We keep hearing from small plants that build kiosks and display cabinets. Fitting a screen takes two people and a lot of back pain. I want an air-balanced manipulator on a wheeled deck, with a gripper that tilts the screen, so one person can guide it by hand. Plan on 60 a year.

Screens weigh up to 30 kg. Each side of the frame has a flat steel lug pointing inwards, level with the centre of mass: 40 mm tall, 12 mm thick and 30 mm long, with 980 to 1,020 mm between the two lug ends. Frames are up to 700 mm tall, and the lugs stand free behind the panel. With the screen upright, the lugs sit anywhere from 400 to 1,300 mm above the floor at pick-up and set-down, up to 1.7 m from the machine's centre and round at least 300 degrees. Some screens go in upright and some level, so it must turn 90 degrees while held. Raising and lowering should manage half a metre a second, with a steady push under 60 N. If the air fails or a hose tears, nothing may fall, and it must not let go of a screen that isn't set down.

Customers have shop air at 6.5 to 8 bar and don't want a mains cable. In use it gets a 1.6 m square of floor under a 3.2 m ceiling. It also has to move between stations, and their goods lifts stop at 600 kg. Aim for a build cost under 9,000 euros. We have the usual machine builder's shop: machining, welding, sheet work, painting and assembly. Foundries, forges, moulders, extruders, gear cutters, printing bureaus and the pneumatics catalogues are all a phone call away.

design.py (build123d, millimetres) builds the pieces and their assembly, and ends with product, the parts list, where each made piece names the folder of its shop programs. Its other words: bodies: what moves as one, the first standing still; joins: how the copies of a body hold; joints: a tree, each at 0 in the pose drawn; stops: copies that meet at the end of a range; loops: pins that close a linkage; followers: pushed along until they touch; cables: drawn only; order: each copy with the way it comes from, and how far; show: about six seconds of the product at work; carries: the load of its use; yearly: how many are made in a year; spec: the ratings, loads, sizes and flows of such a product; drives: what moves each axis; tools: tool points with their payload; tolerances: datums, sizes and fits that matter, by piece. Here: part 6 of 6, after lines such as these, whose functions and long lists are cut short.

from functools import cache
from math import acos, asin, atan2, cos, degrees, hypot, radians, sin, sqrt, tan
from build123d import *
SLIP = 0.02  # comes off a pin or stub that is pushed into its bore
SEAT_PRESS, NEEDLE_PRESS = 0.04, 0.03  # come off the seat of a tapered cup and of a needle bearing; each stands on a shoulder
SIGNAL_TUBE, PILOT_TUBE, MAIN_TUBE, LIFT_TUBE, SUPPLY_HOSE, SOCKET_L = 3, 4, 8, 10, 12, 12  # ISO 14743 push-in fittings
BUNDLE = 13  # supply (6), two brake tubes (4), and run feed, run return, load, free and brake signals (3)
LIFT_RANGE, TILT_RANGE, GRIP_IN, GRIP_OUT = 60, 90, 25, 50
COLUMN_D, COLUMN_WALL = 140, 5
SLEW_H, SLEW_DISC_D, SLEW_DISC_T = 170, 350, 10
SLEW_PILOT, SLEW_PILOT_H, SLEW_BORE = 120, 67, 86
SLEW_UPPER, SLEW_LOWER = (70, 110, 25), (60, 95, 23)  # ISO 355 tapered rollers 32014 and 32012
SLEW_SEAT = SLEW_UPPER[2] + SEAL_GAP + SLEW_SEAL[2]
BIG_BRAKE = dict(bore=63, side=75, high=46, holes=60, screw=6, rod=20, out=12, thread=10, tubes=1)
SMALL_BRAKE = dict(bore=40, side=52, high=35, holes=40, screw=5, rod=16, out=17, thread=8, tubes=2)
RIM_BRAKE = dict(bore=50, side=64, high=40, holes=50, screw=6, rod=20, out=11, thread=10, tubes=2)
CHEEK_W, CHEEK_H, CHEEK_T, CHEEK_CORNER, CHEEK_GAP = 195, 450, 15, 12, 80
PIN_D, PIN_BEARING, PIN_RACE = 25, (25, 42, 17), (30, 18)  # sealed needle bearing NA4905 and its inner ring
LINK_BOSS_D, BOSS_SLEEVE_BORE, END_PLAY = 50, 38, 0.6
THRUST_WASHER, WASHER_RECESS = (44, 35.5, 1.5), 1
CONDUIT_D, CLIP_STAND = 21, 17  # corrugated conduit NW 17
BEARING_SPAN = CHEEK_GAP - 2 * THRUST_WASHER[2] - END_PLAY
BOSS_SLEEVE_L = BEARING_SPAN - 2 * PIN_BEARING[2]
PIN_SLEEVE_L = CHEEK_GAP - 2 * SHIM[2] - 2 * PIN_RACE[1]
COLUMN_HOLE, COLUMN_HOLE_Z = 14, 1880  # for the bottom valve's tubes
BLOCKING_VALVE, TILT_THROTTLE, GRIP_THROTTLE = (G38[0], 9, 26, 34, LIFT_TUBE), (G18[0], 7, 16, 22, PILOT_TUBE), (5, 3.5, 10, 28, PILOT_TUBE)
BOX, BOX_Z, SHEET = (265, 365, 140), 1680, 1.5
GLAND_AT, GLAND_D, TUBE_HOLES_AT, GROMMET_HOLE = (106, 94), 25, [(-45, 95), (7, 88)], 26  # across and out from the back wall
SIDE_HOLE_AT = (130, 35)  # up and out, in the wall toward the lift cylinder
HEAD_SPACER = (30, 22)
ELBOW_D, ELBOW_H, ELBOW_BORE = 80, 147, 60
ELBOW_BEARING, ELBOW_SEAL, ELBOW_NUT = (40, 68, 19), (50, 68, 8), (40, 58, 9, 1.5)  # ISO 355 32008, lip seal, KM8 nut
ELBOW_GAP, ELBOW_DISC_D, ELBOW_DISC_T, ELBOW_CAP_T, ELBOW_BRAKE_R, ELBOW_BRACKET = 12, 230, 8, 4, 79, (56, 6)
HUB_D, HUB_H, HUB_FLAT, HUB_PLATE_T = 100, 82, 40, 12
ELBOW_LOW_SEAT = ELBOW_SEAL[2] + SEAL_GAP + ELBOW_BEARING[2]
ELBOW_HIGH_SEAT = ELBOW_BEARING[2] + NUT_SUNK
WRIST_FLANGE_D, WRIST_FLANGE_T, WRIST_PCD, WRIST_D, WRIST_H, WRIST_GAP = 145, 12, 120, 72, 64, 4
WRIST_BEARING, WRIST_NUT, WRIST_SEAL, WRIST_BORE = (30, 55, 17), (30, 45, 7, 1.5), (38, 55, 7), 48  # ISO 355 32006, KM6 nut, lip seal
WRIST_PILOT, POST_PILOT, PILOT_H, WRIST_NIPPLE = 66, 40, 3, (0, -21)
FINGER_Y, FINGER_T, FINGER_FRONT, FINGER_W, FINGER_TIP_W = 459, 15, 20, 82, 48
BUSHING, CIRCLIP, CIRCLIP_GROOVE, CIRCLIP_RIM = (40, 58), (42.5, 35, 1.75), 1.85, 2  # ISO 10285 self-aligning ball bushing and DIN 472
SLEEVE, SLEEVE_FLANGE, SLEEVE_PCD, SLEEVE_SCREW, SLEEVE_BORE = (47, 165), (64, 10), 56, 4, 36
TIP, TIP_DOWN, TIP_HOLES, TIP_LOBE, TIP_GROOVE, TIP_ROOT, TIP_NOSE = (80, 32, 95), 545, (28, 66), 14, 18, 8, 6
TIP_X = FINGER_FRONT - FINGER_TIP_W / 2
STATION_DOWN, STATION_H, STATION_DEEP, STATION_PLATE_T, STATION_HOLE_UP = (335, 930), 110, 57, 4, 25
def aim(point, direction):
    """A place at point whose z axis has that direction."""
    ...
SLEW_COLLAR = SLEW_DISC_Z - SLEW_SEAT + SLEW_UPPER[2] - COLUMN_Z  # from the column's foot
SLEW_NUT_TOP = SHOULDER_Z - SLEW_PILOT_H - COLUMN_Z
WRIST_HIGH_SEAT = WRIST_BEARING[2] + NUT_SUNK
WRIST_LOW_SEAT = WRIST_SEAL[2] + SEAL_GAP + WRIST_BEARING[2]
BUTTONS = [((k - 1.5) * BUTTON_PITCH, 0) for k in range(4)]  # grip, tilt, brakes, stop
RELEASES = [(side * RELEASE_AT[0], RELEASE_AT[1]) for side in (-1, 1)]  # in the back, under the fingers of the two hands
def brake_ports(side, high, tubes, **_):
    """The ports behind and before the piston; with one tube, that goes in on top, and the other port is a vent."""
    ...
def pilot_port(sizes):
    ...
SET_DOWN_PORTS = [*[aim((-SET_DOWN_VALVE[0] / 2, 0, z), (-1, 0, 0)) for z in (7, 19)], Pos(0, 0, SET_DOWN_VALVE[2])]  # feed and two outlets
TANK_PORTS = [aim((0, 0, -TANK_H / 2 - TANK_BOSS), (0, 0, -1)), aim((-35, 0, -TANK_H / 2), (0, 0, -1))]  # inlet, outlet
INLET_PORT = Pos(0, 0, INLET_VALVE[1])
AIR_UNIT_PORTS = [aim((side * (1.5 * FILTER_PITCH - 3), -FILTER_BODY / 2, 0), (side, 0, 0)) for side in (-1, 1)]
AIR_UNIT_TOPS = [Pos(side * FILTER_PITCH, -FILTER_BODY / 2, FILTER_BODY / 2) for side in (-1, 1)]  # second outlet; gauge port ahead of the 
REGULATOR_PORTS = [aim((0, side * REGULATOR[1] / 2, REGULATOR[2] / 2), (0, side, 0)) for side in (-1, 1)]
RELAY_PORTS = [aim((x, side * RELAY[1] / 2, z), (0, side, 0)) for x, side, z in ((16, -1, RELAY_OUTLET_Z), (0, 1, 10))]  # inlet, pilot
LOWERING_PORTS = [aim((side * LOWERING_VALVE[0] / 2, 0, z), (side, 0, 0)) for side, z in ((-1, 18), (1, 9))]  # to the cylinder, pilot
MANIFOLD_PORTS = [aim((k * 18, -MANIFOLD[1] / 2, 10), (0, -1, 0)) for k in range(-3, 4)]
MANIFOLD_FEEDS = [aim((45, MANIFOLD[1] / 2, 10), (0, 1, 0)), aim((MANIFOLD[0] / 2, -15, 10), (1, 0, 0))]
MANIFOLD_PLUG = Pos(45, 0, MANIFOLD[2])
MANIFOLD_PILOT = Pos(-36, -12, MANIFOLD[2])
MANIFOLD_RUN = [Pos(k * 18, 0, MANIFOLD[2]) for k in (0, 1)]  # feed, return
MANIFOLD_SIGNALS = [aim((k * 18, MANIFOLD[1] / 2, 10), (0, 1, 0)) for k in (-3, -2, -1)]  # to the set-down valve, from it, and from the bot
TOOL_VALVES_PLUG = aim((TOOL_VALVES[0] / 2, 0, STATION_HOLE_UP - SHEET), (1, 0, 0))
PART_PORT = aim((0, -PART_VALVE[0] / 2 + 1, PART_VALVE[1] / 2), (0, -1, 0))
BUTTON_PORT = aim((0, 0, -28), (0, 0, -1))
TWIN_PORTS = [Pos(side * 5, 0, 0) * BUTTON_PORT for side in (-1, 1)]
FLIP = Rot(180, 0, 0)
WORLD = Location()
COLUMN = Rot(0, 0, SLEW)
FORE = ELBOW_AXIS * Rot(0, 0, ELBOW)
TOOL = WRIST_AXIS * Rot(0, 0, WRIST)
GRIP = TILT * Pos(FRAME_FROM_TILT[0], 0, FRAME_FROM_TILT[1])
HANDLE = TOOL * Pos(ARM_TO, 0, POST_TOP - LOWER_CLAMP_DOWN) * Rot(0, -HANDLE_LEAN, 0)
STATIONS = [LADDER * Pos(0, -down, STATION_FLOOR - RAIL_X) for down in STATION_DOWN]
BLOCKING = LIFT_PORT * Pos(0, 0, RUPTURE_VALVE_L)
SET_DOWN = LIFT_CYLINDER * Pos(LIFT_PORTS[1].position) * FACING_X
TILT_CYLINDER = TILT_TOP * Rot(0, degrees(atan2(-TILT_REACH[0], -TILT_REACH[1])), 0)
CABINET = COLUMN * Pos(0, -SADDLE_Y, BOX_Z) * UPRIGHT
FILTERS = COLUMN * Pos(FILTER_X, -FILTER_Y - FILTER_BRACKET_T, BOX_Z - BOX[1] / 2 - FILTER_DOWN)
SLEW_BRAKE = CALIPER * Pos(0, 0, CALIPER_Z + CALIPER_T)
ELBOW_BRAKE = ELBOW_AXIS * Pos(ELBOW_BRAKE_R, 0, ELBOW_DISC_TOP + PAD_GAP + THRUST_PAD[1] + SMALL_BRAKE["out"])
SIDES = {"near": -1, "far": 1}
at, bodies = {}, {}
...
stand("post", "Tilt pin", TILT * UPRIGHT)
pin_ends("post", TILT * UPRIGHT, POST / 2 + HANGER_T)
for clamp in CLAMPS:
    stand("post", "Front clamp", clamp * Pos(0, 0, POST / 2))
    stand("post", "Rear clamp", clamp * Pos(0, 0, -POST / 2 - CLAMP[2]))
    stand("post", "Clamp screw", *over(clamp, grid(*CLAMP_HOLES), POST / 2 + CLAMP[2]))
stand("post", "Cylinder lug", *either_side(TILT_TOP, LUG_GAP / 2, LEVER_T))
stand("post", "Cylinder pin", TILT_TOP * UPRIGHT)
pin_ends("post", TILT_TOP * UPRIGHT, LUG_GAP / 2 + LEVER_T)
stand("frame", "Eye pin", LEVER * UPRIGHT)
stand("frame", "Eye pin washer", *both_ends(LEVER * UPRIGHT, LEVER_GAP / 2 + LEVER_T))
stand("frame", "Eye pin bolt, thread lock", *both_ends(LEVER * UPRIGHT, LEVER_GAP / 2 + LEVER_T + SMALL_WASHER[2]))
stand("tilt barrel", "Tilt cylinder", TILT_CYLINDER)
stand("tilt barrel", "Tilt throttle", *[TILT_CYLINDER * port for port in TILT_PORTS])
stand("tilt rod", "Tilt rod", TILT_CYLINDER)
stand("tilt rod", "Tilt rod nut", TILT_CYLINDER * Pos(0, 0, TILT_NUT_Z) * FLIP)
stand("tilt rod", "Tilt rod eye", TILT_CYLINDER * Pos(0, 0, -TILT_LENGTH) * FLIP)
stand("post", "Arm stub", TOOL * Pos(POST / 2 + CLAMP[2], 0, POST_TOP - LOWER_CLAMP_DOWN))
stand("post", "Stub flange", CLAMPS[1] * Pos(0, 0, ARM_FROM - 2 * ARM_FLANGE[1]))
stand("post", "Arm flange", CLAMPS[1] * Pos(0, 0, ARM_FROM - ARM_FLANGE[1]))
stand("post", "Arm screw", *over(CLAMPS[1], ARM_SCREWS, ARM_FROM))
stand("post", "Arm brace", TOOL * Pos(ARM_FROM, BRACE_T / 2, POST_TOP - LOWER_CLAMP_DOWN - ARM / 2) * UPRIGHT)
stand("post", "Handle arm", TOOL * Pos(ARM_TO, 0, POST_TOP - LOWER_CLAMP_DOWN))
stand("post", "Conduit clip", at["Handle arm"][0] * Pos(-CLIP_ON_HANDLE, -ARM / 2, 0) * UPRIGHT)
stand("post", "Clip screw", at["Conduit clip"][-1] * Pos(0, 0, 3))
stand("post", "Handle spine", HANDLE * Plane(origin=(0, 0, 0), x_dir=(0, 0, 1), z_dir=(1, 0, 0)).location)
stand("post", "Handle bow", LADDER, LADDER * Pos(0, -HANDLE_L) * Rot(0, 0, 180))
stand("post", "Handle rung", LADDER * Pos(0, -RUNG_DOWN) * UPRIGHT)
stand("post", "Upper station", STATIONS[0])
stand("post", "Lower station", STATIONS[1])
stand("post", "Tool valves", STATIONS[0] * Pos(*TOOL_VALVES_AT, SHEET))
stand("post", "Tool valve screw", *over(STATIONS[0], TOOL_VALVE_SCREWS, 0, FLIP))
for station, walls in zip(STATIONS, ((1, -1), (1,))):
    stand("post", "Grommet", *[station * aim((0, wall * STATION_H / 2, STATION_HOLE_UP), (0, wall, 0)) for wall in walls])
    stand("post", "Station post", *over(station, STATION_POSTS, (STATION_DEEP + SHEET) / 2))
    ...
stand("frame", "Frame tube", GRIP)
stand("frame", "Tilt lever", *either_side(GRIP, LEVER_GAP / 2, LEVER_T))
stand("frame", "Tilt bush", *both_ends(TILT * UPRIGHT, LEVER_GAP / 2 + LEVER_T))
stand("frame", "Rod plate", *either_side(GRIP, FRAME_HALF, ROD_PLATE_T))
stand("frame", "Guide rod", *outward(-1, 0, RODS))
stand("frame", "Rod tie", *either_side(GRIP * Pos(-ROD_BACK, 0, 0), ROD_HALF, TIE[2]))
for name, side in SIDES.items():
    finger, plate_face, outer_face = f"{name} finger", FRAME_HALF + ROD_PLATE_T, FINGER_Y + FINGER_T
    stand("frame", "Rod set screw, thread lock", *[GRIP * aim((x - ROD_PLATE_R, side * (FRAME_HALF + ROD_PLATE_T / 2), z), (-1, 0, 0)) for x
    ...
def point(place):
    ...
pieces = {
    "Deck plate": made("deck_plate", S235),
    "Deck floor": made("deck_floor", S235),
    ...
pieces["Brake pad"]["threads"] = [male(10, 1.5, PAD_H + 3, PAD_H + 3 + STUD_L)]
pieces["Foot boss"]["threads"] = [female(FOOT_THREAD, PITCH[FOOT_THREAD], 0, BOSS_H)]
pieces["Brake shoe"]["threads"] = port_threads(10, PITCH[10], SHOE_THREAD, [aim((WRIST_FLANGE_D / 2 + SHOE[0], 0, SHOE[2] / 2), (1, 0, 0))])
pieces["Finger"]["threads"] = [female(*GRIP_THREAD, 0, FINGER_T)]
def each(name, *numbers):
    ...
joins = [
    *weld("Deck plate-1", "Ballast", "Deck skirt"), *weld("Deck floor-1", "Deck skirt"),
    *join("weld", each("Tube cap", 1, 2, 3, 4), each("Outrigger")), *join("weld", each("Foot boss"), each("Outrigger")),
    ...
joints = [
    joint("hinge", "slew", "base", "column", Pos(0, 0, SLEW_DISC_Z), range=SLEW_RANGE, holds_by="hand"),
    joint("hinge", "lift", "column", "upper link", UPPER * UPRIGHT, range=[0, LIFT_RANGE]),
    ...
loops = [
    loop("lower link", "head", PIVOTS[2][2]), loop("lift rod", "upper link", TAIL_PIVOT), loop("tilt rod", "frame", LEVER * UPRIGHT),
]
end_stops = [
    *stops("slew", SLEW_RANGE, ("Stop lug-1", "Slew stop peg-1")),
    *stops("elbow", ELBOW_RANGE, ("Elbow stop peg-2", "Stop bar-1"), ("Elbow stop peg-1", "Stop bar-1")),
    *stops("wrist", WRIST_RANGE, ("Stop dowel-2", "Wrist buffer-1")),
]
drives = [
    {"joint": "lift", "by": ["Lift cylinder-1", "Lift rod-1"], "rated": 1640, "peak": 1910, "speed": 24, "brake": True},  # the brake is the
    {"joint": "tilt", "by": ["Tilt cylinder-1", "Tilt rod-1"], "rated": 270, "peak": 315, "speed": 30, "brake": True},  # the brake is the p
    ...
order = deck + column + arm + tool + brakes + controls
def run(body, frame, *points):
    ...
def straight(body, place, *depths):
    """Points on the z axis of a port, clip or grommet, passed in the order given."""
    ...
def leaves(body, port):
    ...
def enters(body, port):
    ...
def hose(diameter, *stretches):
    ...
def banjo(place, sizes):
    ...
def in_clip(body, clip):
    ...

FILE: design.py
def through_grommet(number, across, out, *depths):
    """In the box's floor."""
    x, z = TUBE_HOLES_AT[number]
    return straight("column", CABINET * aim((x + across, -BOX[1] / 2, z + out), (0, -1, 0)), *depths)


def from_side_wall(port, up, out):
    """From a signal port of the manifold out through the box's side."""
    y, z = SIDE_HOLE_AT[0] + up, SIDE_HOLE_AT[1] + out
    return leaves("column", at["Valve manifold"][0] * port) + straight("column", CABINET * aim((-BOX[0] / 2, y, z), (-1, 0, 0)), -8, 6)


def into_column(k):
    """Through the bush and up the column to the bottom valve."""
    y = (2 * k - 1) * PILOT_TUBE * 0.6
    return [*straight("column", COLUMN * aim((-COLUMN_D / 2, y, COLUMN_HOLE_Z), (-1, 0, 0)), 6, -10), *run("column", COLUMN, (-15, 2 * y, COLUMN_HOLE_Z + 55)),
            *straight("column", at["Bottom valve"][0] * TWIN_PORTS[k], 10, -6)]


def in_box(*points):
    return run("column", CABINET, *points)


MANIFOLD_OUT = [at["Valve manifold"][0] * port for port in MANIFOLD_PORTS + MANIFOLD_FEEDS + [MANIFOLD_PLUG, MANIFOLD_PILOT] + MANIFOLD_RUN]
RELAY_OUT = [at["Air relay"][0] * port for port in RELAY_PORTS]
LOWERING_OUT = [at["Lowering valve"][0] * port for port in LOWERING_PORTS]
SET_DOWN_OUT = [SET_DOWN * port for port in SET_DOWN_PORTS]
BUNDLE_TURN = CABINET * aim((24, 1, 118), (0.35, -1, 0))
REGULATOR_OUT = [regulator * port for regulator in at["Balance regulator"] for port in REGULATOR_PORTS]
ELBOW_BRAKE_OUT = [ELBOW_BRAKE * port for port in brake_ports(**SMALL_BRAKE)]
WRIST_BRAKE_OUT = [at["Wrist brake cylinder"][0] * port for port in brake_ports(**RIM_BRAKE)]
CONDUIT_LOW = (88, -205, 1000)
TILT_TEES = [(-5, -90, -115), (5, -92, -255)]
GRIP_TEES = [(38, -225, 48), (50, 225, 44)]

# Air only: no board and no power cable. One rail, shop air at 6.5 to 8 bar at the inlet valve, with 600 l/min at the peak:
#   supply hose 12 > inlet valve (non-return; locked shut, it vents the receiver and all that follows) > receiver with its safety valve >
#   filter, regulator (6.3 bar) and mist separator > tube 12 > relay, and > tube 8 > manifold. At the peak the relay still gets 5.9 bar.
# Run loop: the manifold's threshold valve > feed tube > lower stop valve > upper stop valve > tool valves, and > return tube > manifold.
#   All that the stop works hangs on the return: the blocking valve's pilot, the brake valves, the lowering valve and the set-down valve's feed.
#   A stop valve that is struck latches, shuts the feed and vents the return. The return ends in a jet of 0.3 that always bleeds (6 l/min), so a
#   kink anywhere in the loop empties it in 2 s, and a tear at once. The threshold valve vents the loop under 5.7 bar; it senses ahead of the filter
#   (tube 4), where the peak flow leaves 6.2 bar. Without the return the lift is blocked, the tilt valve vents its lines, so that its check valves
#   hold, the buttons are dead, and the receiver's air sets the three brakes. The grip valve is detented, and keeps the fingers spread.
#   A stop valve is reset by turning its head; nothing moves until a button is pressed anew. The blocking valve's button bleeds the lift for service.
# Lift: the no-load (4.3 bar) and the load regulator (5.6 bar) > load memory valve in the manifold > relay's pilot (tubes 4);
#   relay > air fuse (shuts if the tool rises faster than 0.9 m/s) > lowering valve > tube 10 > blocking valve > rupture valve > rod side.
#   Rated lowering takes 460 l/min. If the tube fails, the rupture valve in the cylinder's port shuts at 600 (0.66 m/s with the payload, 0.8 without).
#   The cylinder's lean changes the balance by 24 N either way over the whole lift, which the friction of seals and pivots (25 N) holds.
# Load signal = grip pressure AND a lug on each part valve AND no release. It sets the load memory, whose detent keeps it through a stop or a
#   loss of air: when the blocking valve opens again, the relay already stands at the cylinder's pressure.
#   With the memory set and no load signal, the lowering valve cuts the relay off and bleeds the cylinder through its throttle: a hanging screen
#   sinks at 0.1 m/s, and its weight keeps the pressure up. The set-down valve is screwed into the cylinder itself, and opens under 4.5 bar.
#   Only its signal, with no load signal, resets the memory to no load and joins the relay again.
# Free signal = run return > set-down valve > bottom valve > manifold > tool valves. The fingers let go only with it and both release buttons.
#   The bottom valve vents it over the last 55 of the lift, before the piston's cap can take the weight; so does any torn tube on its way.
# Slew brake: manifold > tube 4; a spring takes it off.
# Each station, in front: grip, tilt selector (up or down while held, with a tube for each), brakes (on, off; the lift stays free) and stop.
#   In the back, 304 apart: the two release buttons. A button bleeds its one tube, and that switches the tool valves in the upper station.
# The conduit's bore of 17 carries supply (tube 6), elbow and wrist brakes (2 tubes 4), and run feed, run return, load, free and brake signals
#   (5 tubes 3) from the box, 39% full; with tilt, grip (2 tubes 4 each) and part valves (tube 3) 53% from the post on; 8 tubes 4 between the stations.
# The loop under the wrist, between the clips on forearm and handle, is long enough for the wrist's whole range.
cables = [
    hose(SUPPLY_HOSE, run("base", WORLD, (-1107, -544, 7), (-900, -630, 62), (-680, -682, 132), (-525, -655, 202), (-410, -600, 320), (-250, -545, 497),
                          (-90, -480, 605), (70, -360, 715), (135, -215, 873)),
         run("column", WORLD, (122, -100, 985), (102, -10, 1070), (70, 70, 1168), (20, 135, 1300)), enters("column", at["Inlet valve"][0] * INLET_PORT)),
    hose(SUPPLY_HOSE, leaves("column", at["Air receiver"][0] * TANK_PORTS[1]), run("column", COLUMN, (-20, 140, 1425), (70, 70, 1385), (120, -30, 1370), (160, -115, 1366)),
         enters("column", FILTERS * AIR_UNIT_PORTS[1])),
    hose(MAIN_TUBE, leaves("column", FILTERS * AIR_UNIT_PORTS[0]), run("column", COLUMN, (-118, -172, 1397), (-80, -190, 1442)), through_grommet(0, 5, 3, 6, -6),
         in_box((-50, -135, 62), (-72, -88, 26), (-84, -35, 12)), enters("column", MANIFOLD_OUT[0])),
    hose(SUPPLY_HOSE, leaves("column", FILTERS * AIR_UNIT_TOPS[0]), through_grommet(1, -3, 0, 4, -3), enters("column", RELAY_OUT[0])),
    hose(PILOT_TUBE, leaves("column", FILTERS * AIR_UNIT_TOPS[1]), through_grommet(1, 7, 0, 6, -4), in_box((14, -158, 58), (-12, -140, 22)),
         straight("column", MANIFOLD_OUT[1], 125, 1)),
    hose(LIFT_TUBE, leaves("column", LOWERING_OUT[0]), through_grommet(0, -4.5, 2.5, -2, 6),
         run("column", COLUMN, (-141, -205, 1330), (-245, -150, 1251), (-335, -120, 1313), (-362, -120, 1617), (-450, -120, 1735)),
         enters("lift barrel", banjo(BLOCKING, BLOCKING_VALVE))),
    hose(PILOT_TUBE, leaves("column", MANIFOLD_OUT[2]), in_box((-56, -15, 45), (-57, -55, 84), (-55, -115, 88)), through_grommet(0, -3, -5.5, -6, 6),
         run("column", COLUMN, (-141, -213, 1334), (-245, -158, 1251), (-335, -128, 1313), (-362, -128, 1617), (-456, -126, 1735), (-506, -40, 1860)),
         enters("lift barrel", BLOCKING * pilot_port(BLOCKING_VALVE))),
    hose(PILOT_TUBE, leaves("column", MANIFOLD_OUT[10]), in_box((-70, 20, 84), (-70, -2, 68)), enters("column", LOWERING_OUT[1])),
    *[hose(SIGNAL_TUBE, leaves("column", port), straight("column", BUNDLE_TURN, 0, 8)) for port in MANIFOLD_OUT[11:]],
    *[hose(PILOT_TUBE, from_side_wall(port, up, 3), run("column", COLUMN, (x, -128, 1845)), enters("lift barrel", valve_port))
      for port, valve_port, up, x in zip(MANIFOLD_SIGNALS, SET_DOWN_OUT, (-5, 0), (-225, -210))],
    hose(PILOT_TUBE, leaves("lift barrel", SET_DOWN_OUT[2]), run("column", COLUMN, (-150, 20, 1890)), into_column(1)),
    hose(PILOT_TUBE, from_side_wall(MANIFOLD_SIGNALS[2], 5, -2), run("column", COLUMN, (-172, -120, 1845), (-155, -60, 1876)), into_column(0)),
    hose(PILOT_TUBE, leaves("column", MANIFOLD_OUT[3]), in_box((-42, -10, 45), (-50, -42, 92), (-48, -120, 94)), through_grommet(0, 3, -5.5, -6, 6),
         run("column", COLUMN, (-50, -212, 1410), (-80, -222, 1330), (-72, -200, 1237), (-69, -180, 1121), (-25, -158, 1030)),
         enters("caliper", SLEW_BRAKE * brake_ports(**BIG_BRAKE)[0])),
    hose(PILOT_TUBE, leaves("column", MANIFOLD_OUT[4]), enters("column", RELAY_OUT[1])),
    hose(PILOT_TUBE, leaves("column", MANIFOLD_OUT[5]), in_box((30, -12, 22), (85, -18, 48)), enters("column", REGULATOR_OUT[3])),
    hose(PILOT_TUBE, leaves("column", MANIFOLD_OUT[6]), in_box((42, -4, 18), (88, 12, 45)), enters("column", REGULATOR_OUT[0])),
    hose(PILOT_TUBE, leaves("column", MANIFOLD_OUT[7]), in_box((40, 135, 20), (90, 146, 47)), enters("column", REGULATOR_OUT[1])),
    hose(PILOT_TUBE, leaves("column", MANIFOLD_OUT[8]), in_box((70, 10, 12), (72, -125, 14), (88, -156, 32)), enters("column", REGULATOR_OUT[2])),
    hose(BUNDLE, leaves("column", MANIFOLD_OUT[9]), straight("column", BUNDLE_TURN, 0, 8), in_box((92, -105, 113)), straight("column", at["Conduit gland"][0], -11, 0)),
    hose(CONDUIT_D, straight("column", at["Conduit gland"][0], 0, 25),
         run("column", COLUMN, (163, -180, 1373), (230, -155, 1287), (310, -125, 1224), (395, -100, 1287), (390, -60, 1474), (325, -35, 1625), (258, -15, 1725), (283, 0, 1815)),
         in_clip("lower link", at["Conduit clip"][0]), in_clip("lower link", at["Conduit clip"][1]),
         run("lower link", COLUMN, (893, 0, 1478)), run("head", COLUMN, (985, 0, 1375), (1105, -10, 1298)), run("forearm", FORE, (30, 0, 1300)),
         *[in_clip("forearm", clip) for clip in at["Conduit clip"][2:5]],
         run("forearm", FORE, (570, -55, 1322)), run("post", TOOL, (-5, -240, 1255), (50, -285, 1120), CONDUIT_LOW, (150, -115, 1005), (205, -50, 1058)),
         in_clip("post", at["Conduit clip"][5]), run("post", HANDLE, (-2, -30, -95), (-10, -28, -170)),
         straight("post", at["Grommet"][3], 6, -6), straight("post", at["Grommet"][4], -6, 6), straight("post", at["Grommet"][5], 8, -2)),
    *[hose(PILOT_TUBE, run("lower link", COLUMN, (862, -4, 1512), (892, -45 - off, 1476)),
           run("head", COLUMN, (938, -60 - off, 1484), (978, -60 - off, 1524), (1045, -60 - off, 1567), (1129, -60 - off, 1558), (1172, -62 - off, 1520),
               (1140, -66 - off, 1481), (1107, -70 - off, 1521), (1167, -72 - off, 1566), (1226, -69 - off, 1535 - 3 * off)), enters("head", port))
      for off, port in zip((0, 5), ELBOW_BRAKE_OUT)],
    *[hose(PILOT_TUBE, leaves("forearm", port), run("forearm", FORE, (765, 128 + off, 1350), (660, 98 + off, 1346), (580, 30 + off, 1338), (530, 4, 1337)))
      for off, port in zip((8, 0), WRIST_BRAKE_OUT)],
    *[hose(PILOT_TUBE, leaves("tilt barrel", banjo(valve, TILT_THROTTLE)), run("tilt barrel", TILT_CYLINDER, tee), run("post", TOOL, way_point, CONDUIT_LOW))
      for valve, tee, way_point in zip(at["Tilt throttle"], TILT_TEES, ((-30, -135, 1005), (-10, -135, 925)))],
    *[hose(PILOT_TUBE, leaves("tilt barrel", valve * pilot_port(TILT_THROTTLE)), run("tilt barrel", TILT_CYLINDER, *lead, tee))
      for valve, lead, tee in zip(at["Tilt throttle"], ([(-16, -120, -78), (6, -112, -200)], [(-18, -120, -172)]), TILT_TEES[::-1])],
    *[hose(PILOT_TUBE, leaves("frame", banjo(valve, GRIP_THROTTLE)), run("frame", GRIP, *lead, (-25, -64 - 5 * k, 76), (-72, -64 - 5 * k, 92)),
           run("post", TOOL, (-45, -84 - 5 * k, 975), CONDUIT_LOW))
      for k, (valve, lead) in enumerate(zip(at["Grip throttle"] + at["Grip check valve"], (
          [GRIP_TEES[0], (20, -110, 68)], [GRIP_TEES[1], (58, 20, 40), (35, -45, 58)], [(30, -112, 52)], [(48, 105, 38), (54, 10, 36), (30, -50, 54)])))],
    *[hose(PILOT_TUBE, leaves("frame", valve * pilot_port(GRIP_THROTTLE)), run("frame", GRIP, (80, side * 155, 8), tee))
      for valve, side, tee in zip(at["Grip check valve"], SIDES.values(), GRIP_TEES)],
    *[hose(SIGNAL_TUBE, leaves(f"{name} finger", valve * PART_PORT),
           run(f"{name} finger", GRIP, *[(x, side * (FINGER_Y - y), z) for x, y, z in ((-22, 4, -470), (-54, 4, -190), (-60, 6, -110), (-85, 16, -65), (-130, 50, -48))]),
           run("frame", GRIP, (-130, side * 345, -35), (-68, side * 285, 0), (-62, side * 150, 30), *lead), run("post", TOOL, (-45, -104, 975), CONDUIT_LOW))
      for (name, side), valve, lead in zip(SIDES.items(), at["Part valve"], ([(-72, -90, 88)], [(-20, 70, 90), (40, 35, 70), (42, -40, 66), (-25, -86, 80), (-72, -86, 92)]))],
    hose(BUNDLE, straight("post", STATIONS[0] * aim((0, 0, STATION_HOLE_UP), (0, -1, 0)), -48, -10), enters("post", at["Tool valves"][0] * TOOL_VALVES_PLUG)),
    *[hose(PILOT_TUBE, run("post", station, (0, 48, STATION_HOLE_UP), (0.7 * x, 40, 17)), straight("post", station * aim((x, 12, 15), (0, -1, 0)), -3, 0),
           straight("post", station * Pos(x, 0, STATION_DEEP) * BUTTON_PORT, 2, -6))
      for station in STATIONS for x in [x for x, _ in BUTTONS[::2]] + [x + port.position.X for x, _ in BUTTONS[1::2] for port in TWIN_PORTS]],
    *[hose(PILOT_TUBE, run("post", station, (0, 48, STATION_HOLE_UP), (0.4 * x, 42, 36), (0.9 * x, 26, 42)), straight("post", station * aim((x, y + 12, 44), (0, -1, 0)), -3, 0),
           straight("post", station * Pos(x, y, SHEET) * FLIP * BUTTON_PORT, 2, -6))
      for station in STATIONS for x, y in RELEASES],
]


# ================================================================ product
def close_fits(size, *spots):
    return {"general": "ISO 2768-mK", "features": [{"at": list(spot), "size": size, "ra": 0.8} for spot in spots]}


def seat(sizes, z, press=SEAT_PRESS):
    return (sizes[1] - press) / 2, 0, z


def journal(diameter, z, play=0):
    return (diameter - play) / 2, 0, z


def close_length(radius, first, last):
    return {"general": "ISO 2768-mK", "datums": [[radius, 0, first]], "features": [{"at": [radius, 0, last], "place": 0.05}]}


PAYLOAD = 30
BOSS_FLOORS = [[THRUST_WASHER[0] / 2 - 0.2, 0, side * BEARING_SPAN / 2] for side in (-1, 1)]

# The cones slide on their spindles, so that the lock nuts can set them.
tolerances = {
    "Slew housing": close_fits("H7", seat(SLEW_UPPER, SLEW_H - SLEW_SEAT + 5), seat(SLEW_LOWER, 10 - SLEW_PILOT_H)),
    "Elbow housing": close_fits("H7", seat(ELBOW_BEARING, ELBOW_LOW_SEAT - 5), seat(ELBOW_BEARING, ELBOW_H - ELBOW_HIGH_SEAT + 5)),
    "Wrist housing": close_fits("H7", seat(WRIST_BEARING, PILOT_H - WRIST_HIGH_SEAT + 5), seat(WRIST_BEARING, WRIST_LOW_SEAT - WRIST_H - 5)),
    "Link boss": {"general": "ISO 2768-mK", "datums": BOSS_FLOORS[:1],
                  "features": [*close_fits("H7", seat(PIN_BEARING, 0, NEEDLE_PRESS))["features"], {"at": BOSS_FLOORS[1], "place": 0.05}]},
    "Forearm hub": close_fits("H7", journal(ELBOW_BEARING[0], HUB_H / 2)),
    "Bushing sleeve": close_fits("H7", journal(BUSHING[0], 20), journal(BUSHING[0], SLEEVE[1] - 20)),
    "Slew spindle": close_fits("h6", journal(SLEW_UPPER[0], SLEW_COLLAR - 10), journal(SLEW_LOWER[0], SLEW_NUT_TOP + 15)),
    "Elbow spindle": close_fits("h6", journal(ELBOW_BEARING[0], ELBOW_GAP + ELBOW_LOW_SEAT), journal(ELBOW_BEARING[0], -HUB_H / 2, SLIP)),
    "Wrist spindle": close_fits("h6", journal(WRIST_BEARING[0], WRIST_GAP + WRIST_LOW_SEAT)),
    "Fork pin": close_fits("h6", journal(PIN_D, 0, SLIP)),
    "Head pin": close_fits("h6", journal(PIN_D, 0, SLIP)),
    "Head spacer": close_length(HEAD_SPACER[0] / 2 - 2, 0, CHEEK_GAP),
    "Pin sleeve": close_length(PIN_RACE[0] / 2 - 1, 0, PIN_SLEEVE_L),
    "Boss sleeve": close_length(BOSS_SLEEVE_BORE / 2 + 1, 0, BOSS_SLEEVE_L),
}

product = {
    "name": "Pneumatic balancing manipulator with screen gripper",
    "yearly": 60,
    "pieces": pieces,
    "bodies": bodies,
    "joins": joins,
    "joints": joints,
    "loops": loops,
    "stops": end_stops,
    "followers": [{"joint": "bottom valve", "between": ["Bottom plunger-1", "Lower link-1"], "toward": 1}],
    "drives": drives,
    "tools": [{"on": "Frame tube-1", "at": point(GRIP * Pos(TIP_X, 0, -TIP_DOWN)), "payload_kg": PAYLOAD}],  # midway between the tips
    "carries": [{"on": each("Tip block"), "newtons": 10 * PAYLOAD}],
    "tolerances": tolerances,
    "cables": cables,
    "order": order,
    "show": [
        {"move": {"grip": -GRIP_IN, "far grip": -GRIP_IN}, "seconds": 0.4},
        {"move": {"grip": 40, "far grip": 40}, "seconds": 0.9},
        {"move": {"lift": 50}, "seconds": 1.6},
        {"move": {"slew": -60, "elbow": -70, "wrist": 80, "tilt": TILT_RANGE}, "seconds": 2},
        {"move": {"lift": 25}, "seconds": 0.9},
        {"move": {"grip": -GRIP_IN, "far grip": -GRIP_IN}, "seconds": 0.9},
    ],
    "spec": {
        "grams": 534000,
        "loads": [{"in": "Air receiver-1", "bar": 10}],
        "flows": [
            {"of": "air", "bar": 8, "in": point(at["Inlet valve"][0] * INLET_PORT * Pos(0, 0, 6)), "out": point(at["Air receiver"][0] * TANK_PORTS[1] * Pos(0, 0, 6)), "bore": 8},
        ],
    },
}
